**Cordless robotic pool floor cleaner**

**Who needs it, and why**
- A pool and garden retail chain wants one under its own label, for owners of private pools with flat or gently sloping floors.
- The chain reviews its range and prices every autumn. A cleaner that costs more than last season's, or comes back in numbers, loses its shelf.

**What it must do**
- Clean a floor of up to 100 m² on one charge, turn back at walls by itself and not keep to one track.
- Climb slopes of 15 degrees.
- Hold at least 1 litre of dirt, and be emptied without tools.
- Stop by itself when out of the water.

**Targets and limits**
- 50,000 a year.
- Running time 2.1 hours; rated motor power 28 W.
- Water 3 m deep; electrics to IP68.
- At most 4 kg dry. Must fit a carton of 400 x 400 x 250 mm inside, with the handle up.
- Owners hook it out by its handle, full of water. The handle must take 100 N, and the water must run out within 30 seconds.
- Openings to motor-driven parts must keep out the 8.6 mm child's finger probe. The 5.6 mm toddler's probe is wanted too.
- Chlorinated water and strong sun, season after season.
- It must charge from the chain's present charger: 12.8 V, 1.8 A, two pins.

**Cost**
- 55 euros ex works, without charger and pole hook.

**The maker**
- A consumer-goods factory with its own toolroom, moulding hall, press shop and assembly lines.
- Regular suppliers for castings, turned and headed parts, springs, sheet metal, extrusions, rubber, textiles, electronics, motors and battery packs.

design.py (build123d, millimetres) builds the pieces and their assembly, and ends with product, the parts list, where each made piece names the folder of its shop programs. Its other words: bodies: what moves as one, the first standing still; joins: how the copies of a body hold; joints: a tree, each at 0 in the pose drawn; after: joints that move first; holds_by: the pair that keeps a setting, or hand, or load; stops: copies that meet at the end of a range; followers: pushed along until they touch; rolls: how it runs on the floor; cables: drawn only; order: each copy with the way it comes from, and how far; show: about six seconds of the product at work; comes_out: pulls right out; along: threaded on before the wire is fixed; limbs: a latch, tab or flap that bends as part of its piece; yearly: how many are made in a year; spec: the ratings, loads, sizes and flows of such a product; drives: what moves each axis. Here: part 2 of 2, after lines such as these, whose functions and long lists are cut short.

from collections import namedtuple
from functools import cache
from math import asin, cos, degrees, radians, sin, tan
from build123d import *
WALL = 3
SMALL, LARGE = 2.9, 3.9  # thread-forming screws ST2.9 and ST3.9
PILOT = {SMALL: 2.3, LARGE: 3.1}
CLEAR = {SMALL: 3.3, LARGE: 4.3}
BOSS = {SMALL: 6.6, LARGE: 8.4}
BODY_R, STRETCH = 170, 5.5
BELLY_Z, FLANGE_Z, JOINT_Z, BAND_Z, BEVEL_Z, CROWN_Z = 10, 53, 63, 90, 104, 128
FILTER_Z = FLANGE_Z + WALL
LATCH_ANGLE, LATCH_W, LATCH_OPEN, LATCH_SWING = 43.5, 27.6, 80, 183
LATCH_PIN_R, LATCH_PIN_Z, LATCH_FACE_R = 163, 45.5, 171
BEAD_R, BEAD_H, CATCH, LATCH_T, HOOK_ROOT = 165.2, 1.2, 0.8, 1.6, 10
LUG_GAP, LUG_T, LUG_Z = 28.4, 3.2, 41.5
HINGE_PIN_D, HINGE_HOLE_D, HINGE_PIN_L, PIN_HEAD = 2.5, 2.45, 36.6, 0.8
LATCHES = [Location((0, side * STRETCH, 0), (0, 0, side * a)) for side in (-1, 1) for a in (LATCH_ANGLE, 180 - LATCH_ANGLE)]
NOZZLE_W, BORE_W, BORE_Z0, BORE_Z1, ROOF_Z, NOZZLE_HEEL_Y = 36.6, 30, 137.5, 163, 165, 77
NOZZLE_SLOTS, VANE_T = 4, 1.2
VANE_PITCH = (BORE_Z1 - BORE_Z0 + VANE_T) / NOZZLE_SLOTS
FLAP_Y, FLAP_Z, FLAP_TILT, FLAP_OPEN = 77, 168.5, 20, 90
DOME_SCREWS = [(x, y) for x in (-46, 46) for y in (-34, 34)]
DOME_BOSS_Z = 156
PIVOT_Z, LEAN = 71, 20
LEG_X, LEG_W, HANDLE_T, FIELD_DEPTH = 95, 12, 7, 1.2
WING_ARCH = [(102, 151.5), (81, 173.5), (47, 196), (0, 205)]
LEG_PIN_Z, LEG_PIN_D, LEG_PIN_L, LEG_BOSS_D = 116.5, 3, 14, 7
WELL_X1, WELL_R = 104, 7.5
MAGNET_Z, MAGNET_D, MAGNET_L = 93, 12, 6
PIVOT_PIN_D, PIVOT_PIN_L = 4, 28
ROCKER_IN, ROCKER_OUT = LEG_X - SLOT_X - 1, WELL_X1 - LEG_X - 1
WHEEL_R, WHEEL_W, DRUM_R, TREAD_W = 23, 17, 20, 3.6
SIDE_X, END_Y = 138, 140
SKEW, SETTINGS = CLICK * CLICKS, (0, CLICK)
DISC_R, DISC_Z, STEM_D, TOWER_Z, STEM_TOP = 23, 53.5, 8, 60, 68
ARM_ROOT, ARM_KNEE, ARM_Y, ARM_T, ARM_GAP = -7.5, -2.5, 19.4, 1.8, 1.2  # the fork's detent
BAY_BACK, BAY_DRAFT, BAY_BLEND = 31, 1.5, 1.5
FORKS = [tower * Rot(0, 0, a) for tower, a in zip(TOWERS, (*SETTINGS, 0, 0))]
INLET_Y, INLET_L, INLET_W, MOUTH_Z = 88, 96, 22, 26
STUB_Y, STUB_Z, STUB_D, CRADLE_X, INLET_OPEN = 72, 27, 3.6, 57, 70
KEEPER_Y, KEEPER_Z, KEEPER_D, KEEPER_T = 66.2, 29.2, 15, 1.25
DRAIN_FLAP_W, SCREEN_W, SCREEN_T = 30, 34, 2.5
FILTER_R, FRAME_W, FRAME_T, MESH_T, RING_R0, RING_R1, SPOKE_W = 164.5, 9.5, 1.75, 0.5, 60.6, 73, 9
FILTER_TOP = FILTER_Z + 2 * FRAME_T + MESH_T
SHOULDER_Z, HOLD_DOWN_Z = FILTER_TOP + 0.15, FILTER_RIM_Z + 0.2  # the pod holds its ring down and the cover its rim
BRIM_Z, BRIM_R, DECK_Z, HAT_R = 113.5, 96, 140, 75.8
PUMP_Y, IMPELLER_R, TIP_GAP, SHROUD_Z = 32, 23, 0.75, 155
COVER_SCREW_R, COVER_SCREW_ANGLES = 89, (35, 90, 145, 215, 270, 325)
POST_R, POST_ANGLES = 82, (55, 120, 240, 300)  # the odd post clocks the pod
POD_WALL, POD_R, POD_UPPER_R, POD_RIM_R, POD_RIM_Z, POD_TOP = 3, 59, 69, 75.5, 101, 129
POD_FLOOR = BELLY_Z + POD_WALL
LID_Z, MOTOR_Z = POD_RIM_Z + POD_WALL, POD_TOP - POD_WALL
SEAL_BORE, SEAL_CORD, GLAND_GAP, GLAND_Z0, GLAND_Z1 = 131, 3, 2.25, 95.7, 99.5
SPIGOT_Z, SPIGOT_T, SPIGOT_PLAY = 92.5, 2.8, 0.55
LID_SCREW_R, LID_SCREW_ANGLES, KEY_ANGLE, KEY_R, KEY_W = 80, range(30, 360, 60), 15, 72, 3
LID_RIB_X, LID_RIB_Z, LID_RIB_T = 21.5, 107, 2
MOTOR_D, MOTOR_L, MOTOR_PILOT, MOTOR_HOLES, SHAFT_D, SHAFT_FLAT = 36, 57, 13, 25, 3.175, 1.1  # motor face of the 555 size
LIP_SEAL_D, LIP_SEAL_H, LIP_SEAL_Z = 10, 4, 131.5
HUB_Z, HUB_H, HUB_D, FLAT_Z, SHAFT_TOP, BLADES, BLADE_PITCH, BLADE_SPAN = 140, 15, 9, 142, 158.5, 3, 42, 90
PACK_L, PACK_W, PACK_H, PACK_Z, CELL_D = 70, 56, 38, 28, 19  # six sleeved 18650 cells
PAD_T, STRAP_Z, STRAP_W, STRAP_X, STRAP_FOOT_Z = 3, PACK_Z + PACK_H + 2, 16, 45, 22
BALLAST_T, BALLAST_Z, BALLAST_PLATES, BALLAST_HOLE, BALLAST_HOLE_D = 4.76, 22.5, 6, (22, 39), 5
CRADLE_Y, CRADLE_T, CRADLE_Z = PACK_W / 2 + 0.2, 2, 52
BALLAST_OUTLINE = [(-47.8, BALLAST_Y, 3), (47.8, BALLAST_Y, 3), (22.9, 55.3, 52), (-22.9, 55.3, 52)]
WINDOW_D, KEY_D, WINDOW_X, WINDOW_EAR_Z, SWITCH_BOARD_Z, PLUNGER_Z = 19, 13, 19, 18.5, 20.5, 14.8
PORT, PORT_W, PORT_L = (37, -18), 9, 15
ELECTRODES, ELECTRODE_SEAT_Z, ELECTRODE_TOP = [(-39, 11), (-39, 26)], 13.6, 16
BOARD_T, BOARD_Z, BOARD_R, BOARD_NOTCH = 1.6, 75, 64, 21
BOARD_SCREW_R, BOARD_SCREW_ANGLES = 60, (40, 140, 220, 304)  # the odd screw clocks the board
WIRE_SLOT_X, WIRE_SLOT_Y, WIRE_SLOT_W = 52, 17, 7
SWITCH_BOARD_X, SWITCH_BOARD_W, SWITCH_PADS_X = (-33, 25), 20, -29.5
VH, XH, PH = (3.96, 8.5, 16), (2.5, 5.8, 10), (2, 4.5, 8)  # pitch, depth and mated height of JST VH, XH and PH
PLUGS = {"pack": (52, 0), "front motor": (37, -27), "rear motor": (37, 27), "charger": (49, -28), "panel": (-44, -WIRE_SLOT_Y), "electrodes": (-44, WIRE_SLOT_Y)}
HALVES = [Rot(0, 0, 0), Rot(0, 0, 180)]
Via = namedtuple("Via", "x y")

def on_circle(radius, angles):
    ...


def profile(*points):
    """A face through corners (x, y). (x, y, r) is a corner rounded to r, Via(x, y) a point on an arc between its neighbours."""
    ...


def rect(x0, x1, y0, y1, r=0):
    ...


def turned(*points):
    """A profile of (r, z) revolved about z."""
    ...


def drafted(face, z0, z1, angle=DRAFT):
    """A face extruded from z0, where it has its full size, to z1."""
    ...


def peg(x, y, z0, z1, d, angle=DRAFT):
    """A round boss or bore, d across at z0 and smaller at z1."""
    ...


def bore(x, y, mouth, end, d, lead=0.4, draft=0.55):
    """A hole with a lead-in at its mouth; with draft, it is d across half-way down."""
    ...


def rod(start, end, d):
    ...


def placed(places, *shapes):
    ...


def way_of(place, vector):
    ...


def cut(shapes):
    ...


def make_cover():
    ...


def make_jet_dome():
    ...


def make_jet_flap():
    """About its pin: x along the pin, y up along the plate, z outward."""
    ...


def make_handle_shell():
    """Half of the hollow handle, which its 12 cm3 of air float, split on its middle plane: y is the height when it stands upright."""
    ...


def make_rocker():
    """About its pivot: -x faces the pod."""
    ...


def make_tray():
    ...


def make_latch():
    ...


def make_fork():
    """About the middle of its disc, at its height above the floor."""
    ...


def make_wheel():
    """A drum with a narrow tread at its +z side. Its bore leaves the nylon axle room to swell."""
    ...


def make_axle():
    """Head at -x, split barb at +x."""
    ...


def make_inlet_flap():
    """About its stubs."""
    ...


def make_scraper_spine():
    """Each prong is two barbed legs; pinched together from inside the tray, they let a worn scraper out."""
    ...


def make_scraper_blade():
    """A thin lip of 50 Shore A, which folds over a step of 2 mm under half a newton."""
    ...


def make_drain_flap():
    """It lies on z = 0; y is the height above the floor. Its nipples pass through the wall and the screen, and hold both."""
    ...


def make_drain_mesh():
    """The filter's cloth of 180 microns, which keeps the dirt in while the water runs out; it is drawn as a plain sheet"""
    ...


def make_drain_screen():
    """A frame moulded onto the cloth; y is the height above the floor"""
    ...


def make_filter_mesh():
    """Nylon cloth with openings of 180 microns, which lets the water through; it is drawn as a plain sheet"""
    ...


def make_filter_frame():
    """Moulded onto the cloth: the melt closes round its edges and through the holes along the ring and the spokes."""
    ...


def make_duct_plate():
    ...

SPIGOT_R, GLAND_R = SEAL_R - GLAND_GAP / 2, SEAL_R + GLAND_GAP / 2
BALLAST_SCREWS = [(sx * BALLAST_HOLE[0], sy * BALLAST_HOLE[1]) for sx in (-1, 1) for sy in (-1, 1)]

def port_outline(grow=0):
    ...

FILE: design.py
@cache
def make_pod_tub():
    inner, flange, collar = POD_UPPER_R - POD_WALL, POD_RIM_Z - 3.6, GLAND_R + POD_WALL
    with BuildPart() as tub:
        add(turned((0, BELLY_Z), (POD_R, BELLY_Z, 1), (POD_R + 0.5, SHOULDER_Z), (POD_UPPER_R - 0.5, SHOULDER_Z, 2),
                   (POD_UPPER_R, GLAND_Z0 - 4), (collar, GLAND_Z0 - 2), (collar + 0.1, flange), (POD_RIM_R - 0.1, flange), (POD_RIM_R, POD_RIM_Z),
                   (GLAND_R + 0.9, POD_RIM_Z), (GLAND_R + 0.02, GLAND_Z1), (GLAND_R - 0.02, GLAND_Z0), (SPIGOT_R + SPIGOT_PLAY, GLAND_Z0),
                   (inner - 0.5, SHOULDER_Z + POD_WALL), (POD_R - POD_WALL + 0.5, SHOULDER_Z + POD_WALL, 1.5), (POD_R - POD_WALL, POD_FLOOR, 1), (0, POD_FLOOR)))
        add(Rot(0, 0, KEY_ANGLE) * drafted(rect(KEY_R, POD_RIM_R - 0.5, -KEY_W / 2, KEY_W / 2), POD_RIM_Z, LID_Z))  # the lid goes on one way only
        with Locations(*[Rot(0, 0, a) for a in LID_SCREW_ANGLES]):
            add(peg(LID_SCREW_R, 0, POD_RIM_Z, POD_RIM_Z - 12.5, BOSS[SMALL] + 0.4))
            add(drafted(rect(POD_RIM_R - 1, LID_SCREW_R, -3, 3), POD_RIM_Z, flange + 0.5))
            add(drafted(rect(POD_UPPER_R - 0.5, LID_SCREW_R - 2, -1, 1), flange + 0.6, POD_RIM_Z - 12))
            cut(bore(LID_SCREW_R, 0, POD_RIM_Z, POD_RIM_Z - 11, PILOT[SMALL]))
        for x, y in on_circle(BOARD_SCREW_R, BOARD_SCREW_ANGLES):
            add(peg(x, y, SHOULDER_Z + 1, BOARD_Z, BOSS[SMALL]))
            cut(bore(x, y, BOARD_Z, SHOULDER_Z + POD_WALL, PILOT[SMALL]))
        add([drafted(rect(-26, 26, y - 1, y + 1), POD_FLOOR, PACK_Z) for y in (-(PACK_W - CELL_D) / 2, (PACK_W - CELL_D) / 2)])
        add(placed(HALVES, drafted(rect(-27, 27, CRADLE_Y, CRADLE_Y + CRADLE_T), POD_FLOOR, CRADLE_Z, 0.55)))  # these keep the steel off the cells
        for places, top, screw in ((BALLAST_SCREWS, BALLAST_Z, LARGE), ([(-STRAP_X, 0), (STRAP_X, 0)], STRAP_FOOT_Z, SMALL),
                                   ([(-WINDOW_X, 0), (WINDOW_X, 0)], WINDOW_EAR_Z, SMALL)):
            add([peg(x, y, POD_FLOOR, top, BOSS[screw]) for x, y in places])
            cut([bore(x, y, top, POD_FLOOR - 1, PILOT[screw]) for x, y in places])
        cut(turned((0, BELLY_Z), (WINDOW_D / 2 + 0.1, BELLY_Z), (WINDOW_D / 2 + 0.13, POD_FLOOR - 1.5),
                   (WINDOW_D / 2 + 2.7, POD_FLOOR - 1.5), (WINDOW_D / 2 + 2.8, POD_FLOOR), (0, POD_FLOOR)))
        add(drafted(port_outline(4), POD_FLOOR, POD_FLOOR + 5))  # the socket is potted in this frame
        cut([drafted(port_outline(2.2), POD_FLOOR + 5, POD_FLOOR), drafted(port_outline(0.15), POD_FLOOR, BELLY_Z)])
        for x, y in ELECTRODES:
            add(peg(x, y, POD_FLOOR, ELECTRODE_TOP, 13))
            cut([peg(x, y, BELLY_Z, ELECTRODE_SEAT_Z, 8.4), rod((x, y, BELLY_Z), (x, y, ELECTRODE_TOP), 3.2)])
    return tub.part


MOTOR_SCREWS = [(x, y) for x in (-MOTOR_HOLES / 2, MOTOR_HOLES / 2) for y in (-PUMP_Y, PUMP_Y)]


@cache
def make_pod_lid():
    lip, seal_top = SPIGOT_R - SPIGOT_T, LIP_SEAL_Z + LIP_SEAL_H
    with BuildPart() as lid:
        add(turned((0, POD_TOP), (56.5, POD_TOP, 5), (57.5, LID_Z, 1.5), (POD_RIM_R, LID_Z), (POD_RIM_R, POD_RIM_Z),
                   (GLAND_R - SPIGOT_PLAY + 0.1, POD_RIM_Z), (GLAND_R - SPIGOT_PLAY, GLAND_Z1), (SPIGOT_R + 0.02, GLAND_Z1), (SPIGOT_R - 0.04, SPIGOT_Z + 1), (SPIGOT_R - 0.6, SPIGOT_Z),
                   (lip + 0.2, SPIGOT_Z), (lip, POD_RIM_Z), (54.6, POD_RIM_Z), (53.6, MOTOR_Z, 2), (0, MOTOR_Z)))
        # Ribs beside and between the motors keep the top flat under 3 m of water, and the impellers in the middle of their shrouds
        half = LID_RIB_T / 2
        ribs = [rect(x - half, x + half, -POD_R, POD_R) for x in (-LID_RIB_X, LID_RIB_X)] + [rect(-POD_R, POD_R, -half, half)]
        add([drafted(rib, MOTOR_Z + 0.5, LID_RIB_Z, 0.55) & peg(0, 0, LID_Z, POD_TOP, 111, 2.3) for rib in ribs])
        cut(Rot(0, 0, KEY_ANGLE) * drafted(rect(KEY_R - 0.3, POD_RIM_R + 1, -KEY_W / 2 - 0.2, KEY_W / 2 + 0.2), LID_Z, POD_RIM_Z))
        for r, angles, half in ((LID_SCREW_R, LID_SCREW_ANGLES, 4), (POST_R, POST_ANGLES, 5.2)):
            ear = drafted(profile((POD_RIM_R - 3, -half), (r, -half), Via(r + half, 0), (r, half), (POD_RIM_R - 3, half)), POD_RIM_Z, LID_Z)
            add([Rot(0, 0, a) * ear for a in angles])
            cut([rod((x, y, POD_RIM_Z), (x, y, LID_Z), CLEAR[SMALL]) for x, y in on_circle(r, angles)])
        for x, y in on_circle(POST_R, POST_ANGLES):  # collars centre the pod on the duct plate's posts
            add(Pos(x, y) * turned((BOSS[SMALL] / 2 + 0.12, LID_Z), (5, LID_Z), (4.95, LID_Z + 1.8),
                                   (BOSS[SMALL] / 2 + 0.6, LID_Z + 1.8), (BOSS[SMALL] / 2 + 0.15, LID_Z + 1.2)))
        with Locations((0, -PUMP_Y), (0, PUMP_Y)):
            add(turned((0, POD_TOP), (8.5, POD_TOP), (8.4, LIP_SEAL_Z + 0.5), (7.4, LIP_SEAL_Z + 1.5), (7.3, seal_top), (0, seal_top)))
            cut([bore(0, 0, MOTOR_Z, MOTOR_Z + 4.1, MOTOR_PILOT + 0.15),
                 bore(0, 0, seal_top, LIP_SEAL_Z, LIP_SEAL_D, draft=0), rod((0, 0, MOTOR_Z), (0, 0, seal_top), 5)])
        cut([rod((x, y, MOTOR_Z), (x, y, POD_TOP), 3.3) for x, y in MOTOR_SCREWS])
    return lid.part


def helical_band(r0, r1, low0, high0, low1, high1, start=0, end=BLADE_SPAN):
    """An upright section, low to high at each radius, carried along the blades' helix."""
    section = Plane.XZ * profile((r0, low0), (r1, low1), (r1, high1), (r0, high0))
    angles = [start + (end - start) * k / 8 for k in range(9)]
    return Solid.make_loft([(Pos(0, 0, BLADE_PITCH * a / 360) * Rot(0, 0, a) * section).outer_wire() for a in angles])


def shaft_flat(datum):
    """What the flat takes off the shaft, for a piece whose origin is at that height. It runs out in a slope, over which the seal's lips slide."""
    start, top = FLAT_Z - datum, SHAFT_TOP + 1 - datum
    return Plane.XZ * drafted(profile((SHAFT_FLAT, top), (SHAFT_FLAT, start), (SHAFT_FLAT + 0.7, start - 1.2), (SHAFT_FLAT + 0.7, top)), -2, 2, 0)


@cache
def make_impeller():
    """Three helical blades. The bore is a push fit with no backlash, and 13 mm of the shaft's flat turn it: 11 MPa running, 32 at a jam."""
    with BuildPart() as petal:
        with BuildSketch() as plan:
            add(profile((0, 0), (40, 0), *on_circle(40, [BLADE_SPAN])))
            Circle(IMPELLER_R, mode=Mode.INTERSECT)
            fillet([v for v in plan.vertices() if Vector(v).length > 1], 5)
        extrude(amount=HUB_H)
    blade = helical_band(HUB_D / 2 - 1, IMPELLER_R + 1, 0.5, 3.7, 1.35, 2.85, -4, BLADE_SPAN + 4) & petal.part
    with BuildPart() as impeller:
        add(turned((0, 0), (HUB_D / 2, 0), (HUB_D / 2 - 0.15, HUB_H), (0, HUB_H)))
        with PolarLocations(0, BLADES):
            add(blade)
        cut(bore(0, 0, 0, HUB_H, SHAFT_D - 0.02, draft=0) - shaft_flat(HUB_Z))
    return impeller.part


@cache
def make_window():
    """A clear ring round the button, which the LEDs light."""
    with BuildPart() as window:
        add(turned((KEY_D / 2, BELLY_Z), (WINDOW_D / 2 - 0.4, BELLY_Z), (WINDOW_D / 2 - 0.03, BELLY_Z + 0.5),
                   (WINDOW_D / 2, POD_FLOOR), (13.5, POD_FLOOR), (13.7, SWITCH_BOARD_Z),
                   (11.6, SWITCH_BOARD_Z), (11.4, POD_FLOOR + 2), (KEY_D / 2 + 0.1, POD_FLOOR + 2)))
        ear = drafted(profile((12.5, -4), (WINDOW_X, -4), Via(WINDOW_X + 4, 0), (WINDOW_X, 4), (12.5, 4)), SWITCH_BOARD_Z, WINDOW_EAR_Z)
        add(placed(HALVES, ear))
        cut(placed(HALVES, rod((WINDOW_X, 0, WINDOW_EAR_Z), (WINDOW_X, 0, SWITCH_BOARD_Z), CLEAR[SMALL])))
    return window.part


def make_button():
    """Its plunger stops 0.6 short of the switch, so that the water's pressure can't work it."""
    skin, lap = BELLY_Z + 1.2, POD_FLOOR + 3
    with BuildPart() as button:
        add(turned((0, BELLY_Z), (KEY_D / 2, BELLY_Z), (KEY_D / 2 + 0.1, POD_FLOOR + 2), (8.5, POD_FLOOR + 2),
                   (8.4, lap), (5.4, lap), (5.2, skin), (2, skin), (1.8, PLUNGER_Z), (0, PLUNGER_Z)))
    return button.part


def make_battery_strap():
    side, top = PACK_L / 2 + 0.4, STRAP_Z + WALL
    with BuildPart() as strap:
        section = profile((0, STRAP_Z), (side, STRAP_Z, 1), (side + 1, STRAP_FOOT_Z), (STRAP_X + 4.5, STRAP_FOOT_Z),
                          (STRAP_X + 4.4, STRAP_FOOT_Z + WALL), (side + 1 + WALL, STRAP_FOOT_Z + WALL, 1),
                          (side + WALL, top, 3), (0, top))
        add(Plane.XZ * drafted(section, -STRAP_W, STRAP_W, 0) & drafted(rect(-5, 60, -STRAP_W / 2, STRAP_W / 2), STRAP_FOOT_Z, top, 0.6))
        cut(rod((STRAP_X, 0, STRAP_FOOT_Z), (STRAP_X, 0, STRAP_FOOT_Z + WALL), CLEAR[SMALL]))
        mirror(about=Plane.YZ)
    return strap.part


def make_battery_pad():
    with BuildPart() as pad:
        with BuildSketch():
            RectangleRounded(PACK_L - 10, STRAP_W - 2, 2)
        extrude(amount=PAD_T)
    return pad.part


def make_ballast_plate():
    """The cleaner displaces 2.9 litres and would float; two stacks of these make it 4.7 N heavier than the water"""
    with BuildPart() as plate:
        with BuildSketch():
            add(profile(*BALLAST_OUTLINE))
            with Locations(*[(x, y) for x, y in BALLAST_SCREWS if y > 0]):
                Circle(BALLAST_HOLE_D / 2, mode=Mode.SUBTRACT)
        extrude(amount=BALLAST_T)
    return plate.part


def make_main_board():
    with BuildPart() as board:
        with BuildSketch():
            Circle(BOARD_R)
            with Locations((0, -PUMP_Y - 20), (0, PUMP_Y + 20)):
                SlotCenterToCenter(40, 2 * BOARD_NOTCH, rotation=90, mode=Mode.SUBTRACT)
            with GridLocations(2 * BOARD_R, 2 * WIRE_SLOT_Y, 2, 2):  # the tub's leads come up through these, clear of the seal
                SlotOverall(2 * (BOARD_R - WIRE_SLOT_X), WIRE_SLOT_W, mode=Mode.SUBTRACT)
            with Locations(*on_circle(BOARD_SCREW_R, BOARD_SCREW_ANGLES)):
                Circle(1.6, mode=Mode.SUBTRACT)
            for name, ways in (("pack", 3), ("front motor", 2), ("rear motor", 2)):
                with Locations(PLUGS[name]):
                    with GridLocations(0, VH[0], 1, ways):
                        Circle(0.85, mode=Mode.SUBTRACT)
        extrude(amount=BOARD_T)
    return board.part


def make_switch_board():
    with BuildPart() as board:
        with BuildSketch():
            add(rect(*SWITCH_BOARD_X, -SWITCH_BOARD_W / 2, SWITCH_BOARD_W / 2))
            with Locations((-WINDOW_X, 0), (WINDOW_X, 0)):
                Circle(1.6, mode=Mode.SUBTRACT)
        extrude(amount=BOARD_T)
    return board.part


def headed_pin(d, length):
    """The head stands on z = 0; a knurl under it grips the lug."""
    with BuildPart() as pin:
        add(turned((0, -length), (d / 2 - 0.3, -length), (d / 2, -length + 0.5), (d / 2, 0), (0.8 * d, 0), (0.8 * d, PIN_HEAD, 0.4), (0, PIN_HEAD)))
    return pin.part


def make_hinge_pin():
    return headed_pin(HINGE_PIN_D, HINGE_PIN_L)


def make_pivot_pin():
    return headed_pin(PIVOT_PIN_D, PIVOT_PIN_L)


# ---------------------------------------------------------------- bought parts
TERMINAL_X, TERMINAL_Z = 13, -MOTOR_L - 4


def make_motor():
    """Its face is at z = 0."""
    with BuildPart() as motor:
        add(turned((SHAFT_D / 2 + 0.03, 4), (MOTOR_PILOT / 2, 4, 0.5), (MOTOR_PILOT / 2, 0), (MOTOR_D / 2, 0, 1.5),
                   (MOTOR_D / 2, -12), (MOTOR_D / 2 + 1, -12), (MOTOR_D / 2 + 1, -42), (MOTOR_D / 2, -42),
                   (MOTOR_D / 2, -MOTOR_L, 0.5), (6, -MOTOR_L), (6, -MOTOR_L - 3.5, 1), (SHAFT_D / 2 + 0.03, -MOTOR_L - 3.5),
                   (SHAFT_D / 2 + 0.03, -MOTOR_L + 4), (12.5, -MOTOR_L + 4), (12.5, -7), (SHAFT_D / 2 + 0.03, -7)))
        with Locations((-TERMINAL_X, 0, TERMINAL_Z), (TERMINAL_X, 0, TERMINAL_Z)):
            Box(0.5, 3, 4, align=(Align.CENTER, Align.CENTER, Align.MIN))
        cut([rod((x, 0, 0), (x, 0, -5.5), 3) for x in (-MOTOR_HOLES / 2, MOTOR_HOLES / 2)])
    return motor.part


def make_rotor():
    """The shaft's end is chamfered to enter the seal."""
    r, top = SHAFT_D / 2, SHAFT_TOP - MOTOR_Z
    with BuildPart() as rotor:
        add(turned((0, top), (r - 0.6, top), (r, top - 1.2), (r, -7.3), (4, -7.3), (4, -11), (12, -13), (12, -41), (4, -43),
                   (4, -MOTOR_L + 4.3), (r, -MOTOR_L + 4.3), (r, -MOTOR_L - 3.5), (0, -MOTOR_L - 3.5)))
        cut(shaft_flat(MOTOR_Z))
    return rotor.part


def make_shaft_seal():
    """Its lips and its rubber case are drawn at their free size."""
    r, case = SHAFT_D / 2 - 0.2, LIP_SEAL_D / 2 + 0.15
    return turned((r + 0.6, 0), (case, 0), (case, LIP_SEAL_H), (4, LIP_SEAL_H), (4, 1.2), (3, 1.2),
                  (2.8, LIP_SEAL_H - 0.4), (r + 0.4, LIP_SEAL_H - 0.4), (r, 2.8), (r + 0.6, 1.8), (r, 0.7))


def make_battery():
    """Six cells along x in a sleeve, two layers of three."""
    with BuildPart() as pack:
        with BuildSketch(Plane.YZ):
            with Locations((0, PACK_H / 2)):
                with GridLocations((PACK_W - CELL_D) / 2, PACK_H - CELL_D, 3, 2):
                    Circle(CELL_D / 2)
                RectangleRounded(PACK_W - 5, PACK_H - 5, CELL_D / 2 - 2)
        extrude(amount=PACK_L / 2, both=True)
    return pack.part


def make_charge_socket():
    with BuildPart() as socket:
        add([drafted(port_outline(), BELLY_Z, POD_FLOOR + 6, 0), drafted(port_outline(2), POD_FLOOR, POD_FLOOR + 2, 0)])
        cut(drafted(port_outline(-1), BELLY_Z, BELLY_Z + 6.5, 0))
        add([rod((PORT[0], PORT[1] + y, BELLY_Z + 1), (PORT[0], PORT[1] + y, POD_FLOOR + 9), 2) for y in (-3, 3)])
        add(drafted(rect(PORT[0] + 2, PORT[0] + 4, PORT[1] - 0.7, PORT[1] + 0.7), BELLY_Z, BELLY_Z + 7, 0))  # keys the charger's plug
    return socket.part


def plug(ways, pitch, depth, height):
    """A JST header with its plug pushed on; the contacts lie along y."""
    with BuildPart() as body:
        Box(depth, ways * pitch + (2.4 if pitch < 3 else 0), height * 0.4, align=(Align.CENTER, Align.CENTER, Align.MIN))
        Box(depth - 1.4, ways * pitch, height, align=(Align.CENTER, Align.CENTER, Align.MIN))
        with Locations((depth / 2 - 0.4, 0, height * 0.4)):
            Box(0.8, pitch, height * 0.5, align=(Align.CENTER, Align.CENTER, Align.MIN))
    return body.part


def screw(d, length, head_d, head_h, point):
    with BuildPart() as body:
        add(turned((0, -length), (0.1 * d if point > 1 else d / 2 - point, -length), (d / 2, -length + point), (d / 2, 0),
                   (head_d / 2, 0), (head_d / 2, head_h / 2), (head_d / 3, head_h), (0, head_h)))
        with Locations((0, 0, head_h)):
            Box(d, 0.25 * d, head_h * 1.2, mode=Mode.SUBTRACT)
            Box(0.25 * d, d, head_h * 1.2, mode=Mode.SUBTRACT)
    return body.part


def tapping(d, length):
    return screw(d, length, 1.9 * d, 0.83 * d, 0.8 * d)


def ring(inside, outside, height):
    return turned((inside / 2, 0), (outside / 2, 0), (outside / 2, height), (inside / 2, height))


def o_ring(inside, cord):
    return Solid.make_torus((inside + cord) / 2, cord / 2)


def make_nut():
    with BuildPart() as nut:
        with BuildSketch():
            RegularPolygon(2.75, 6, major_radius=False)
            Circle(1.5, mode=Mode.SUBTRACT)
        extrude(amount=2.4)
        add(turned((1.5, 2.4), (2.6, 2.4), (2.2, 4), (1.5, 4)))
    return nut.part


def make_retainer():
    r = SHAFT_D / 2 - 0.04
    return turned((r, 1), (3.6, 0), (4.85, 0), (4.85, 0.3), (3.7, 0.3), (r, 1.3))


def make_leg_pin():
    """The light-duty coil, whose spring the rocker's ABS bosses bear for good."""
    r, hollow, end = LEG_PIN_D / 2 + 0.02, 1.15, LEG_PIN_L / 2
    return turned((hollow, -end), (r - 0.15, -end), (r, 0.9 - end), (r, end - 0.9), (r - 0.15, end), (hollow, end))


def make_ring_terminal():
    with BuildPart() as terminal:
        add([ring(3.2, 6, 0.5), drafted(rect(-8, -2, -1.3, 1.3), 0, 0.5, 0), rod((-7, 0, 0), (-7, 0, 4.5), 2.4)])
    return terminal.part


# ---------------------------------------------------------------- places
FLIP = Rot(180, 0, 0)
HANDLE = Pos(0, 0, PIVOT_Z) * Rot(-LEAN, 0, 0)
WHEEL_NAMES = ["front", "rear", "right", "left"]
WHEELS = [fork * Pos(0, 0, WHEEL_R) for fork in FORKS]
FRONT_REAR = HALVES[::-1]
PIN_SIDES = (-1, 1, 1, -1)
LATCH_PINS = [p * Pos(LATCH_PIN_R, side * (LUG_GAP / 2 + LUG_T), LATCH_PIN_Z) * Rot(-side * 90, 0, 0) for p, side in zip(LATCHES, PIN_SIDES)]
FLAP_PINS = [h * Pos(-NOZZLE_W / 2 - 0.1, FLAP_Y, FLAP_Z) * Rot(0, -90, 0) for h in FRONT_REAR]
PUMPS = [Pos(0, -PUMP_Y, 0), Pos(0, PUMP_Y, 0)]
KEEPERS = [(x, y, KEEPER_Z) for y in (-KEEPER_Y, KEEPER_Y) for x in (-CRADLE_X, CRADLE_X)] + [(fork * Pos(0, 0, STEM_TOP + 0.3)).position for fork in FORKS]
BOARD_FACE, LEAD_Z = BOARD_Z + BOARD_T, MOTOR_Z + TERMINAL_Z + 1.2
DRAIN = Pos(SIDE_X - BAY_BACK, 0, BELLY_Z) * Rot(0, BAY_DRAFT, 0) * Pos(0, 0, -BELLY_Z) * Plane.YZ.location
SCREENS = [h * DRAIN * Pos(0, 0, -WALL - SCREEN_T) for h in HALVES]


def at(places, z, turn=Rot(0, 0, 0)):
    return [Pos(x, y, z) * turn for x, y in places]


if __name__ == "__main__":
    short_screw, long_screw, machine_screw = tapping(SMALL, 9.5), tapping(SMALL, 13), screw(3, 8, 5.6, 2.4, 0.36)
    assembly = Compound(children=[
        make_tray(),  # Tray-1
        *placed([p * Pos(LATCH_PIN_R, 0, LATCH_PIN_Z) * Rot(90, 0, 0) for p in LATCHES], make_latch()),  # Latch
        *placed(LATCH_PINS + FLAP_PINS, make_hinge_pin()),  # Hinge pin
        *placed(FORKS, make_fork()),  # Fork
        *placed([w * Rot(0, 90, 0) for w in WHEELS], make_wheel()),  # Wheel
        *placed([w * Rot(90, 0, 0) for w in WHEELS], make_axle()),  # Axle
        *placed([h * Pos(0, STUB_Y, STUB_Z) for h in FRONT_REAR], make_inlet_flap()),  # Inlet flap
        *placed([Pos(p) for p in KEEPERS], ring(4.3, KEEPER_D, KEEPER_T)),  # Keeper washer
        *placed([Pos(p) * Pos(0, 0, KEEPER_T) for p in KEEPERS], tapping(LARGE, 9.5)),  # Keeper screw
        *placed([h * DRAIN for h in HALVES], make_drain_flap()),  # Drain flap
        *placed(SCREENS, make_drain_screen()),  # Drain screen
        *placed([p * Pos(0, 0, (SCREEN_T - MESH_T) / 2) for p in SCREENS], make_drain_mesh()),  # Drain mesh
        *placed([h * Pos(0, INLET_Y, 0) for h in FRONT_REAR], make_scraper_spine()),  # Scraper spine
        *placed([h * Pos(0, INLET_Y, 0) for h in FRONT_REAR], make_scraper_blade()),  # Scraper blade
        Pos(0, 0, FILTER_Z) * make_filter_frame(),  # Filter frame-1
        Pos(0, 0, FILTER_Z + FRAME_T) * make_filter_mesh(),  # Filter mesh-1
        make_cover(),  # Cover-1
        make_duct_plate(),  # Duct plate-1
        make_jet_dome(),  # Jet dome-1
        *placed([h * Pos(0, -FLAP_Y, FLAP_Z) * Rot(90 - FLAP_TILT, 0, 0) for h in HALVES], make_jet_flap()),  # Jet flap
        *placed([HANDLE * h * Pos(0, 0, -PIVOT_Z) * Rot(90, 0, 0) for h in HALVES], make_handle_shell()),  # Handle shell
        *placed([HANDLE * h * Pos(LEG_X, 0, 0) for h in HALVES], make_rocker()),  # Rocker
        *placed([h * Pos(WELL_X1 + WALL - 0.4, 0, PIVOT_Z) * Rot(0, 90, 0) for h in HALVES], make_pivot_pin()),  # Pivot pin
        *placed([HANDLE * h * Pos(LEG_X, 0, LEG_PIN_Z - PIVOT_Z) * Rot(90, 0, 0) for h in HALVES], make_leg_pin()),  # Leg pin
        *placed([HANDLE * h * Pos(LEG_X - ROCKER_IN + 0.3, 0, MAGNET_Z - PIVOT_Z) * Rot(0, 90, 0) for h in HALVES], peg(0, 0, 0, MAGNET_L, MAGNET_D, 0)),  # Magnet
        make_pod_tub(),  # Pod tub-1
        make_pod_lid(),  # Pod lid-1

        Pos(0, 0, (GLAND_Z0 + GLAND_Z1) / 2) * o_ring(SEAL_BORE, SEAL_CORD),  # Pod seal-1
        make_window(),  # Window-1
        make_button(),  # Button-1
        Pos(0, 0, POD_FLOOR - 0.75) * o_ring(WINDOW_D + 0.5, 2),  # Window seal-1
        Pos(0, 0, SWITCH_BOARD_Z + BOARD_T) * FLIP * make_switch_board(),  # Switch board-1
        make_charge_socket(),  # Charge socket-1
        *placed(at(ELECTRODES, ELECTRODE_SEAT_Z - 1, FLIP), screw(3, 10, 5.6, 2.4, 0.36)),  # Electrode
        *placed(at(ELECTRODES, ELECTRODE_TOP), make_ring_terminal()),  # Ring terminal
        *placed(at(ELECTRODES, ELECTRODE_TOP + 0.5), make_nut()),  # Electrode nut
        *placed(at(MOTOR_SCREWS, POD_TOP) + at(ELECTRODES, ELECTRODE_SEAT_Z - 1), ring(3.1, 7.5, 1)),  # Sealing washer
        *placed([h * Pos(0, 0, BALLAST_Z + k * BALLAST_T) for k in range(BALLAST_PLATES) for h in HALVES], make_ballast_plate()),  # Ballast plate
        *placed(at(BALLAST_SCREWS, BALLAST_Z + BALLAST_PLATES * BALLAST_T), tapping(LARGE, 38)),  # Ballast screw
        Pos(0, 0, PACK_Z) * make_battery(),  # Battery-1
        Pos(0, 0, STRAP_Z - PAD_T) * make_battery_pad(),  # Battery pad-1
        make_battery_strap(),  # Battery strap-1
        *placed([p * Pos(0, 0, MOTOR_Z) for p in PUMPS], make_motor()),  # Motor
        *placed([p * Pos(0, 0, MOTOR_Z) for p in PUMPS], make_rotor()),  # Motor rotor
        *placed(at(MOTOR_SCREWS, POD_TOP + 1), machine_screw),  # Motor screw
        *placed([p * Pos(0, 0, LIP_SEAL_Z) for p in PUMPS], make_shaft_seal()),  # Shaft seal
        *placed([p * Pos(0, 0, HUB_Z) for p in PUMPS], make_impeller()),  # Impeller
        *placed([p * Pos(0, 0, HUB_Z + HUB_H) for p in PUMPS], make_retainer()),  # Retainer
        Pos(0, 0, BOARD_Z) * make_main_board(),  # Main board-1
        Pos(*PLUGS["pack"], BOARD_FACE) * plug(3, *VH),  # Battery plug-1
        *placed(at([PLUGS["front motor"], PLUGS["rear motor"]], BOARD_FACE), plug(2, *VH)),  # Motor plug
        Pos(*PLUGS["charger"], BOARD_FACE) * plug(2, *XH),  # Two-way plug-1
        Pos(*PLUGS["electrodes"], BOARD_FACE) * plug(2, *PH),  # Electrode plug-1
        Pos(*PLUGS["panel"], BOARD_FACE) * plug(4, *XH),  # Panel plug-1
        *placed(at([(-WINDOW_X, 0), (WINDOW_X, 0)], SWITCH_BOARD_Z + BOARD_T), short_screw),  # Window screw
        *placed(at([(-STRAP_X, 0), (STRAP_X, 0)], STRAP_FOOT_Z + WALL), short_screw),  # Strap screw
        *placed(at(on_circle(BOARD_SCREW_R, BOARD_SCREW_ANGLES), BOARD_FACE), short_screw),  # Board screw
        *placed(at(on_circle(LID_SCREW_R, LID_SCREW_ANGLES), LID_Z), long_screw),  # Lid screw
        *placed(at(on_circle(POST_R, POST_ANGLES), POD_RIM_Z, FLIP), long_screw),  # Pod screw
        *placed(at(on_circle(COVER_SCREW_R, COVER_SCREW_ANGLES), BRIM_Z, FLIP), short_screw),  # Cover screw
        *placed(at(DOME_SCREWS, DOME_BOSS_Z - WALL, FLIP), long_screw),  # Dome screw
    ])


# ---------------------------------------------------------------- product
def copies(name, *numbers):
    return [f"{name}-{n}" for n in numbers]


def every(name, count):
    return copies(name, *range(1, count + 1))


def made(name, material, finish, **words):
    return {name: {"folder": name.lower().replace(" ", "_"), "material": material, "finish": finish, **words}}


def put(names, way=None, travel=None, **words):
    return {"put": [names] if isinstance(names, str) else names, **({"from": list(way), "travel": travel} if way else {}), **words}


def hinge(name, on, point, axis, **words):
    return {"name": name, "type": "hinge", "on": on, "moves": name, "at": list(point), "axis": list(axis), **words}


def wire(d, colour, *stations):
    return {"d": d, "finish": f"{colour} plastic", "through": [["top", list(point), list(way)] for point, way in stations]}


def contact(name, k, ways, kind):
    """Where a lead enters contact k of a plug on the main board, counted from the front."""
    return (PLUGS[name][0], PLUGS[name][1] + (k - (ways - 1) / 2) * kind[0], BOARD_FACE + kind[2]), DOWN


def to_plug(x, y, name, k, ways, kind):
    """Up through a slot of the board at x, y, and in an arch down into a plug."""
    (px, py, pz), _ = end = contact(name, k, ways, kind)
    return [((x, y, BOARD_Z), UP), ((x, y, pz), UP), (((x + px) / 2, (y + py) / 2, pz + 5.7), (px - x, py - y, 0)), end]


def slack(x, side, r):
    """A turn and a quarter in the lid's hollow, so that the lid can be held 110 above the tub while a motor is plugged in."""
    return [((x + a / 45, side * (PUMP_Y + r * cos(radians(a))), 102 + r * sin(radians(a))), (0.1, -side * sin(radians(a)), cos(radians(a)))) for a in range(0, 451, 90)]


UP, DOWN, RIGHT, LEFT = (0, 0, 1), (0, 0, -1), (1, 0, 0), (-1, 0, 0)
ALONG_LEG = way_of(HANDLE, UP)
GREY, DARK, WHITE = "#4b4d4f plastic", "#3c3d3f plastic", "#f2f3f4 plastic"
MOTOR = "brushed DC motor RS-555, 12 V 28 W, 3200 rpm, clockwise from the shaft end with plus on its red tab, with built-in thermal cut-out, stainless shaft 3.175 with flat"
SIDES = ["front", "rear"]
LATCH_NAMES = ["latch front right", "latch front left", "latch rear right", "latch rear left"]
BALLAST = every("Ballast plate", 2 * BALLAST_PLATES)
PLUG_COPIES = ["Battery plug-1", *every("Motor plug", 2), "Two-way plug-1", "Electrode plug-1", "Panel plug-1"]
STAINLESS = {"finish": "stainless steel", "material": "stainless steel 316"}

product = {
    "name": "Cordless jet-driven pool floor cleaner",
    "yearly": 50000,
    "pieces": {
        **made("Tray", "ASA", GREY), **made("Cover", "ASA", WHITE), **made("Jet dome", "ASA", GREY), **made("Jet flap", "ASA", "#dcdcdc plastic"),
        **made("Duct plate", "ABS", "#2a2b2c plastic"), **made("Handle shell", "PP-GF30", DARK), **made("Rocker", "ABS", DARK),
        **made("Latch", "acetal (POM)", "#6a6c6d plastic"), **made("Fork", "PA6-GF30", GREY), **made("Wheel", "acetal (POM)", DARK), **made("Axle", "PA6", GREY),
        **made("Inlet flap", "acetal (POM)", DARK), **made("Drain flap", "silicone", "dark grey rubber"),
        **made("Drain screen", "PP", WHITE), **made("Drain mesh", "fabric", "light grey fabric"),
        **made("Scraper spine", "PP", DARK), **made("Scraper blade", "TPE", "dark grey rubber"),
        **made("Filter frame", "PP", WHITE), **made("Filter mesh", "fabric", "light grey fabric"),
        **made("Pod tub", "ABS", GREY), **made("Pod lid", "ABS", GREY), **made("Impeller", "PA6-GF30", "#d9d6cb plastic"),
        **made("Window", "PC", "clear"), **made("Button", "TPE", "red rubber"),
        **made("Battery strap", "ABS", WHITE), **made("Battery pad", "foam", "black foam"), **made("Ballast plate", "steel DC01", "zinc steel"),
        **made("Hinge pin", "stainless steel 316", "stainless steel"), **made("Pivot pin", "stainless steel 316", "stainless steel"),
        **made("Main board", "FR4", "green plastic"), **made("Switch board", "FR4", "green plastic"),
        "Motor": {"bought": MOTOR, "finish": "zinc steel", "material": "steel", "grams": 140,
                  "threads": [{"male": False, "d": 3, "pitch": 0.5, "from": [x, 0, 0], "to": [x, 0, -5.5]} for x in (-MOTOR_HOLES / 2, MOTOR_HOLES / 2)]},
        "Motor rotor": {"bought": MOTOR, "finish": "stainless steel", "material": "stainless steel 316", "grams": 75},
        "Shaft seal": {"bought": "spring-loaded double-lip shaft seal 3.175 x 10 x 4, FKM", "finish": "black rubber", "material": "rubber FKM", "grams": 0.4},
        "Battery": {"bought": "lithium-ion battery pack 3S2P 18650, 11.1 V 6000 mAh, with protection board and thermistor", "finish": "blue plastic", "grams": 290},
        "Charge socket": {"bought": "two-pin charging socket IP68, 24 V 3 A", "finish": "black plastic", "material": "PBT-GF30", "grams": 3},
        "Battery plug": {"bought": "connector JST VH 3-way, header and plug, 10 A", "finish": "white plastic", "material": "PA6", "grams": 2},
        "Motor plug": {"bought": "connector JST VH 2-way, header and plug, 10 A", "finish": "white plastic", "material": "PA6", "grams": 1.4},
        "Two-way plug": {"bought": "connector JST XH 2-way, header and plug, 3 A", "finish": "white plastic", "material": "PA6", "grams": 0.5},
        "Electrode plug": {"bought": "connector JST PH 2-way, header and plug, 2 A", "finish": "white plastic", "material": "PA6", "grams": 0.3},
        "Panel plug": {"bought": "connector JST XH 4-way, header and plug, 3 A", "finish": "white plastic", "material": "PA6", "grams": 0.9},
        "Ring terminal": {"bought": "crimp ring terminal M3, angled", "finish": "tin", "material": "copper", "grams": 0.3},
        "Pod seal": {"bought": f"ORING {SEAL_BORE}x{SEAL_CORD}", "material": "silicone", "finish": "red rubber"},
        "Window seal": {"bought": f"ORING {WINDOW_D + 0.5}x2", "material": "rubber EPDM"},
        "Sealing washer": {"bought": "bonded sealing washer M3, stainless with NBR lip", "grams": 0.25, **STAINLESS},
        "Keeper washer": {"bought": f"mudguard washer 4.3 x {KEEPER_D} x {KEEPER_T}, stainless A4", "grams": 1.6, **STAINLESS},
        "Retainer": {"bought": "push-on retaining washer for a 3.175 shaft, stainless", "grams": 0.15, **STAINLESS},
        "Leg pin": {"bought": f"coiled spring pin ISO 8751 {LEG_PIN_D} x {LEG_PIN_L}, light duty, stainless", "grams": 0.37, **STAINLESS},
        "Magnet": {"bought": f"neodymium disc magnet {MAGNET_D} x {MAGNET_L}, N42, epoxy coated", "finish": "black paint", "material": "steel", "grams": 5.1},
        "Electrode": {"bought": "ISO7045 M3x10", **STAINLESS},
        "Electrode nut": {"bought": "ISO10511 M3", **STAINLESS},
        "Motor screw": {"bought": "ISO7045 M3x8", **STAINLESS},  # with a nylon locking patch
        "Keeper screw": {"bought": "TAPPING 3.9x9.5", **STAINLESS},
        "Ballast screw": {"bought": "TAPPING 3.9x38", **STAINLESS},
        **{f"{name} screw": {"bought": "TAPPING 2.9x9.5", **STAINLESS} for name in ("Window", "Strap", "Board", "Cover")},
        **{f"{name} screw": {"bought": "TAPPING 2.9x13", **STAINLESS} for name in ("Lid", "Pod", "Dome")},
    },
    "bodies": {
        "tray": ["Tray-1"],
        "top": ["Cover-1", "Duct plate-1", "Jet dome-1", "Pod tub-1", "Pod lid-1", "Pod seal-1", "Window-1",
                "Button-1", "Window seal-1", "Switch board-1", "Charge socket-1", "Main board-1",
                "Battery-1", "Battery pad-1", "Battery strap-1", *BALLAST, *PLUG_COPIES, *copies("Hinge pin", 5, 6),
                *[copy for name, count in {"Pivot pin": 2, "Electrode": 2, "Ring terminal": 2, "Electrode nut": 2, "Sealing washer": 6,
                                           "Ballast screw": 4, "Motor": 2, "Motor screw": 4, "Shaft seal": 2, "Window screw": 2,
                                           "Strap screw": 2, "Board screw": 4, "Lid screw": 6, "Pod screw": 4, "Cover screw": 6, "Dome screw": 4}.items()
                  for copy in every(name, count)]],
        "handle": [*every("Handle shell", 2), *every("Rocker", 2), *every("Leg pin", 2), *every("Magnet", 2)],
        **{f"{side} pump": [f"Motor rotor-{k}", f"Impeller-{k}", f"Retainer-{k}"] for k, side in enumerate(SIDES, 1)},
        **{f"{side} jet flap": [f"Jet flap-{k}"] for k, side in enumerate(SIDES, 1)},
        **{f"{side} inlet flap": [f"Inlet flap-{k}"] for k, side in enumerate(SIDES, 1)},
        **{f"{side} swivel": [f"Fork-{k}", f"Axle-{k}", f"Keeper washer-{k + 4}", f"Keeper screw-{k + 4}"] for k, side in enumerate(SIDES, 1)},
        **{f"{side} wheel": [f"Wheel-{k}"] for k, side in enumerate(WHEEL_NAMES, 1)},
        **{name: [f"Latch-{k}"] for k, name in enumerate(LATCH_NAMES, 1)},
    },
    "joins": [
        # The hinge pins and pivot pins hold by the knurl under their heads, which is drawn plain
        *[[f"Hinge pin-{k}", "Tray-1" if k < 5 else "Jet dome-1", "press"] for k in range(1, 7)],
        *[[f"Axle-{k}", f"Fork-{k}", "snap"] for k in range(1, 5)],
        *[join for k in (1, 2) for join in ([f"Pivot pin-{k}", "Duct plate-1", "press"], [f"Retainer-{k}", f"Motor rotor-{k}", "press"],
                                            [f"Shaft seal-{k}", "Pod lid-1", "press"], [f"Magnet-{k}", f"Rocker-{k}", "glue"],
                                            [f"Drain flap-{k}", f"Drain screen-{k}", "snap"], [f"Drain screen-{k}", f"Drain mesh-{k}", "overmould"],
                                            [f"Scraper spine-{k}", "Tray-1", "snap"], [f"Scraper blade-{k}", f"Scraper spine-{k}", "overmould"],
                                            [f"Leg pin-{k}", f"Rocker-{k}", "press"])],
        ["Handle shell-1", "Handle shell-2", "weld"],
        ["Button-1", "Window-1", "overmould"], ["Charge socket-1", "Pod tub-1", "glue"],
        ["Filter frame-1", "Filter mesh-1", "overmould"], ["Filter frame-1", "Tray-1", "rests"], ["Battery pad-1", "Battery strap-1", "glue"],
        # Only each header is soldered; its plug is pushed on from above while the tub is open. The two are drawn as one piece
        *[[name, "Main board-1", "solder"] for name in PLUG_COPIES],
    ],
    "joints": [
        *[hinge(name, "tray", (p * Pos(LATCH_PIN_R, 0, LATCH_PIN_Z)).position, way_of(p, (0, 1, 0)), range=[0, LATCH_SWING], holds_by=[f"Latch-{k}", "Cover-1"])
          for k, (name, p) in enumerate(zip(LATCH_NAMES, LATCHES), 1)],
        # Shut, the four latches hold the top; once they are open a hand lifts it right off
        {"name": "open", "type": "slide", "on": "tray", "moves": "top", "at": [0, 0, JOINT_Z], "axis": UP, "range": [0, 70],
         "comes_out": True, "holds_by": "hand", "after": {name: LATCH_OPEN for name in LATCH_NAMES}},
        # In water the drag lays the handle back and its buoyancy raises it; in air it lies on a stop.
        hinge("handle", "top", (0, 0, PIVOT_Z), RIGHT, range=[0, 2 * LEAN], holds_by="load"),
        *[joint for side, s in zip(SIDES, (-1, 1)) for joint in (
            hinge(f"{side} pump", "top", (0, s * PUMP_Y, HUB_Z), DOWN),
            hinge(f"{side} jet flap", "top", (0, s * FLAP_Y, FLAP_Z), (s, 0, 0), range=[0, FLAP_OPEN], holds_by="load"),
            hinge(f"{side} inlet flap", "tray", (0, s * STUB_Y, STUB_Z), (s, 0, 0), range=[0, INLET_OPEN], holds_by="load"))],
        *[hinge(f"{side} swivel", "tray", (fork * Pos(0, 0, TOWER_Z)).position, UP, range=[-SKEW - a, SKEW - a], holds_by=[f"Fork-{k}", "Tray-1"])
          for k, (side, fork, a) in enumerate(zip(SIDES, FORKS, SETTINGS), 1)],
        *[hinge(f"{side} wheel", f"{side} swivel" if side in SIDES else "tray", place.position, way_of(place, (sense, 0, 0)))
          for side, place, sense in zip(WHEEL_NAMES, WHEELS, (1, -1, 1, -1))],
    ],
    "limbs": [{"name": f"hook {k}", "of": f"Latch-{k}", "box": [[-4, HOOK_ROOT, -LATCH_W], [10, 30, LATCH_W]],
               "at": list((p * Pos(LATCH_FACE_R - LATCH_T / 2, 0, LATCH_PIN_Z + HOOK_ROOT)).position),
               "axis": way_of(p, (0, 1, 0)), "range": [0, 10]} for k, p in enumerate(LATCHES, 1)]
    + [{"name": f"detent {k}", "of": f"Fork-{k}", "box": [[ARM_KNEE, ARM_Y - ARM_GAP / 2, DISC_Z - 1], [DISC_R, DISC_R + 3, TOWER_Z]],
        "at": list((fork * Pos(ARM_KNEE, ARM_Y + ARM_T / 2, DISC_Z + WALL / 2)).position), "axis": DOWN, "range": [0, 5]} for k, fork in enumerate(FORKS[:2], 1)],
    "followers": [{"joint": f"hook {k}", "between": [f"hook {k}", "Cover-1"], "toward": -1} for k in range(1, 5)]
    + [{"joint": f"detent {k}", "between": [f"detent {k}", "Tray-1"], "toward": -1} for k in (1, 2)],
    "stops": [{"joint": "open", "at": 0, "between": ["Cover-1", "Tray-1"]},
              *[{"joint": "handle", "at": angle, "between": ["Rocker-1", "Duct plate-1"]} for angle in (0, 2 * LEAN)],
              *[{"joint": f"{side} swivel", "at": end - a, "between": [f"Fork-{k}", "Tray-1"]} for k, (side, a) in enumerate(zip(SIDES, SETTINGS), 1) for end in (-SKEW, SKEW)]],
    # Each pump takes 28 W at 11.1 V and gives 20 W at 3,200 rpm; the board stops it at once at 7 A, and after 2 s over 3.2 A (a fouled impeller).
    # U2 starts each pump by raising its MOSFET's duty over 0.3 s, so that a start stays under 3.5 A.
    # 80 litres a minute leave its nozzle's mouth of 640 mm2 at 2.1 m/s and push with 2.8 N. The wheels run free.
    "drives": [{"joint": f"{side} pump", "by": [f"Motor-{k}", f"Motor rotor-{k}"], "rated": 0.06, "peak": 0.18, "speed": 19200} for k, side in enumerate(SIDES, 1)],
    "rolls": {"along": [0, -1, 0], "wheels": [[f"{side} wheel", f"Wheel-{k}"] for k, side in enumerate(WHEEL_NAMES, 1)]},
    # Rails, all inside the pod:
    #   pack, 11.1 V (12.6 V full), 2.5 A running and 7 A peak: battery plug J1, time-lag fuse F1 of 5 A, both motors and the regulator
    #   5 V, 30 mA, from regulator U1: controller U2, buzzer, LEDs; Hall sensor U3 and the thermistor through Q4, which is off in storage
    #   charger, 12.8 V 1.8 A: socket, plug J4, fuse F2, diode D3, switch Q5 and Q6, F1, pack. U2 opens the switch at 12.6 V and outside 0 to 45 C.
    #   Without the charger the switch is open, and R23 holds the wet socket's pins at 0 V.
    # Front motor: MOSFET Q1, plug J2. Rear motor: MOSFET Q2, plug J3. Both return through shunt R1; neither has a brake or an encoder.
    # Each motor's red lead runs from its red tab to pin 1 (plus), so the right-handed impeller turns clockwise from above and lifts the water.
    # The pack's thermistor: middle lead of J1. Button and LEDs: four leads, plug J5; the button stops both motors.
    # Water electrodes: plug J6; dry electrodes stop both motors. U3 stands on edge and reads the left magnet's field along y through
    # the pod's wall: nil with the handle upright, +2.1 mT on one stop and -2.1 mT on the other.
    "cables": [
        *[wire(d, colour, ((PACK_L / 2, WIRE_SLOT_Y + 2 - 2 * k, PACK_Z + 5), RIGHT), ((46, WIRE_SLOT_Y + 2 - 2 * k, PACK_Z + 26), UP),
               *to_plug(WIRE_SLOT_X + 6 - 2 * k, WIRE_SLOT_Y, "pack", k, 3, VH))
          for k, (d, colour) in enumerate(((1.7, "red"), (1.2, "yellow"), (1.7, "black")))],
        *[lead for side, s in zip(SIDES, (-1, 1)) for lead in (
            wire(1.7, "red", ((TERMINAL_X, s * (PUMP_Y + 1.5), LEAD_Z), (0, s, 0)), ((15, s * (PUMP_Y + 10), LEAD_Z), (0.3, s, 0)),
                 ((18, s * (PUMP_Y + 17), BOARD_FACE), UP), *slack(25, s, 7), contact(f"{side} motor", (1 + s) // 2, 2, VH)),
            wire(1.7, "black", ((-TERMINAL_X, s * (PUMP_Y + 1.5), LEAD_Z), (0, s, 0)), ((4, s * (PUMP_Y + 19), LEAD_Z), (1, 0.3 * s, 0)),
                 ((15, s * (PUMP_Y + 21), BOARD_FACE), UP), *slack(25, s, 9), contact(f"{side} motor", (1 - s) // 2, 2, VH)))],
        *[wire(1.4, colour, ((PORT[0], PORT[1] + y, POD_FLOOR + 9), UP), ((46, PORT[1] + y, PACK_Z + 22), UP),
               *to_plug(WIRE_SLOT_X + 4, 2 * k - 1 - WIRE_SLOT_Y, "charger", 1 - k, 2, XH))
          for k, (y, colour) in enumerate(((-3, "black"), (3, "red")))],
        *[wire(1.2, "blue", ((x - 7, y, ELECTRODE_TOP + 4.5), UP), ((-46, WIRE_SLOT_Y + 6 * k - 3, PACK_Z + 22), UP),
               *to_plug(-WIRE_SLOT_X - 3, WIRE_SLOT_Y + 2 * k - 1, "electrodes", k, 2, PH)) for k, (x, y) in enumerate(ELECTRODES)],
        *[wire(1, colour, ((SWITCH_PADS_X, 3.6 * (1.5 - k), SWITCH_BOARD_Z), (-0.5, -0.3, -0.8)), ((-37 + 1.3 * k, -12, 17), (-0.3, -1, 0)),
               ((-41, -21 - 1.3 * k, 27), UP), ((-46, 1.3 * (1.5 - k) - WIRE_SLOT_Y, PACK_Z + 26), UP),
               *to_plug(-WIRE_SLOT_X - 3, 1.3 * (1.5 - k) - WIRE_SLOT_Y, "panel", 3 - k, 4, XH))
          for k, colour in enumerate(("black", "green", "white", "red"))],
    ],
    "order": [
        {"group": "key", "steps": [put("Window-1"), put("Button-1", in_place="poured")]},
        {"group": "strap", "steps": [put("Battery strap-1"), put("Battery pad-1", DOWN, 50)]},
        {"group": "board", "steps": [put("Main board-1"), put(PLUG_COPIES, UP, 20)]},
        *[{"group": f"motor {k}", "steps": [put([f"Motor-{k}", f"Motor rotor-{k}"])]} for k in (1, 2)],
        # The greased seals are pressed in first; each shaft enters its seal from the dry side, the way the lips point
        {"group": "lid", "steps": [put("Pod lid-1"), put(every("Shaft seal", 2), UP, 25), put(["@motor 1"], DOWN, 70), put(["@motor 2"], DOWN, 70),
                                   put(copies("Sealing washer", 1, 2, 3, 4), UP, 30), put(every("Motor screw", 4), UP, 30), put("Pod seal-1", DOWN, 15)]},
        {"group": "pod", "steps": [
            put("Pod tub-1"), put("Window seal-1", UP, 100), put(["@key"], UP, 100), put("Switch board-1", UP, 100),
            put(every("Window screw", 2), UP, 100), put("Charge socket-1", UP, 100),
            put(copies("Sealing washer", 5, 6), DOWN, 15), put(every("Electrode", 2), DOWN, 20),
            put(every("Ring terminal", 2), UP, 100), put(every("Electrode nut", 2), UP, 100),
            *[put(BALLAST[k:k + 2], UP, 90) for k in range(0, len(BALLAST), 2)], put(every("Ballast screw", 4), UP, 100),
            put("Battery-1", UP, 90), put(["@strap"], UP, 90), put(every("Strap screw", 2), UP, 100),
            put(["@board"], UP, 40), put(every("Board screw", 4), UP, 40),
            put(["@lid"], UP, 50), put(every("Lid screw", 6), UP, 60), put(every("Impeller", 2), UP, 25), put(every("Retainer", 2), UP, 10)]},
        *[{"group": f"rocker {k}", "steps": [put(f"Rocker-{k}"), put(f"Magnet-{k}", way, 10)]} for k, way in ((1, LEFT), (2, RIGHT))],
        {"group": "handle", "steps": [put("Handle shell-1"), put("Handle shell-2", way_of(HANDLE, (0, 1, 0)), 10)]},
        {"group": "dome", "steps": [put("Jet dome-1"), put("Jet flap-1", (0, -1, 0), 25), put("Jet flap-2", (0, 1, 0), 25),
                                    put("Hinge pin-5", RIGHT, 40), put("Hinge pin-6", LEFT, 40)]},
        {"group": "top", "steps": [
            put("Duct plate-1"), put(["@rocker 1"], ALONG_LEG, 80), put(["@rocker 2"], ALONG_LEG, 80), put("Pivot pin-1", RIGHT, 30), put("Pivot pin-2", LEFT, 30),
            put("Cover-1", UP, 100), put(every("Cover screw", 6), DOWN, 70), put(["@dome"], UP, 30), put(every("Dome screw", 4), DOWN, 110),
            put(["@pod"], DOWN, 100), put(every("Pod screw", 4), DOWN, 110), put(["@handle"], ALONG_LEG, 30), put(every("Leg pin", 2), way_of(HANDLE, (0, -1, 0)), 60)]},
        *[{"group": f"{side} fork", "steps": [put(f"Fork-{k}"), put(f"Wheel-{k}", DOWN, 50), put(f"Axle-{k}", way_of(place, LEFT), 40)]}
          for k, (side, place) in enumerate(zip(WHEEL_NAMES, WHEELS), 1)],
        *[{"group": f"scraper {k}", "steps": [put(f"Scraper spine-{k}"), put(f"Scraper blade-{k}", in_place="poured")]} for k in (1, 2)],
        # Each cloth is laid in the open mould, and its frame is shot round it
        {"group": "filter", "steps": [put("Filter mesh-1"), put("Filter frame-1", UP, 15)]},
        *[{"group": f"screen {k}", "steps": [put(f"Drain mesh-{k}"), put(f"Drain screen-{k}", way_of(p, DOWN), 10)]} for k, p in enumerate(SCREENS, 1)],
        put("Tray-1"), *[put([f"@screen {k}"], way_of(p, (0, 1, 0)), 60) for k, p in enumerate(SCREENS, 1)],
        put("Drain flap-1", RIGHT, 70), put("Drain flap-2", LEFT, 70),
        *[put([f"@{side} fork"], DOWN, 70) for side in WHEEL_NAMES], put(every("Inlet flap", 2), UP, 50),
        put(every("Keeper washer", 8), UP, 50), put(every("Keeper screw", 8), UP, 55), put(["@scraper 1"], DOWN, 15),
        put(["@scraper 2"], DOWN, 15), put(["@filter"], UP, 25), put(["@top"], UP, 70),
        *[step for k, (p, side) in enumerate(zip(LATCHES, PIN_SIDES), 1) for step in (
            put(f"Latch-{k}", path=[[0, 0, CATCH + 0.3], [15 * v for v in way_of(p, RIGHT)]]), put(f"Hinge pin-{k}", way_of(p, (0, side, 0)), 40))],
    ],
    "show": [
        {"move": {"rear pump": 720, "rear jet flap": 70, "front inlet flap": 60, "rear inlet flap": 60}, "seconds": 0.6},
        {"move": {"roll": 350, "rear pump": 3600}, "seconds": 1.6, "steady": True},
        {"move": {"handle": LEAN, "rear jet flap": 0, "rear pump": 3960}, "seconds": 0.6},
        {"move": {"front pump": 720, "front jet flap": 70, "handle": 2 * LEAN}, "seconds": 0.6},
        {"move": {"roll": 0, "front pump": 3600}, "seconds": 1.6, "steady": True},
        {"move": {"front jet flap": 0, "front inlet flap": 0, "rear inlet flap": 0, "handle": 0}, "seconds": 0.5},
        {"move": {"front swivel": SKEW, "rear swivel": -SKEW}, "seconds": 0.5},
        {"move": {name: LATCH_OPEN for name in LATCH_NAMES}, "seconds": 0.5},
        {"move": {"open": 70}, "seconds": 0.9},
    ],
    "spec": {"size": [2 * BODY_R, 2 * (BODY_R + STRETCH), None], "grams": 3500, "volts": 11.1, "watts": 28, "ip": 68, "run_hours": 2.1,
             # It is lifted out by its handle with 6 litres of water in it. Only the pod is IPX8, and 3 m down its 0.3 bar act from outside
             "loads": [{"on": "Handle shell-1", "newtons": 100, "way": list(ALONG_LEG), "at": list((HANDLE * Pos(0, 0, WING_ARCH[-1][1] - PIVOT_Z)).position)},
                       {"in": "Pod tub-1", "bar": 0.3}, {"in": "Pod lid-1", "bar": 0.3}],
             # From each inlet to the filter cloth, and from the cloth through the pump to its nozzle.
             "flows": [flow for side, s in zip(SIDES, (-1, 1)) for flow in (
                 {"of": "water", "in": [20, s * INLET_Y, BELLY_Z + 3], "out": [60, s * 100, FILTER_Z - 8], "bore": 10, "open": {f"{side} inlet flap": INLET_OPEN}},
                 {"of": "water", "in": [60, s * 100, FILTER_TOP + 8], "out": [0, s * FLAP_Y, BORE_Z0 + 1.5 * VANE_PITCH - VANE_T / 2],
                  "bore": 4, "open": {f"{side} jet flap": FLAP_OPEN}})]},
}
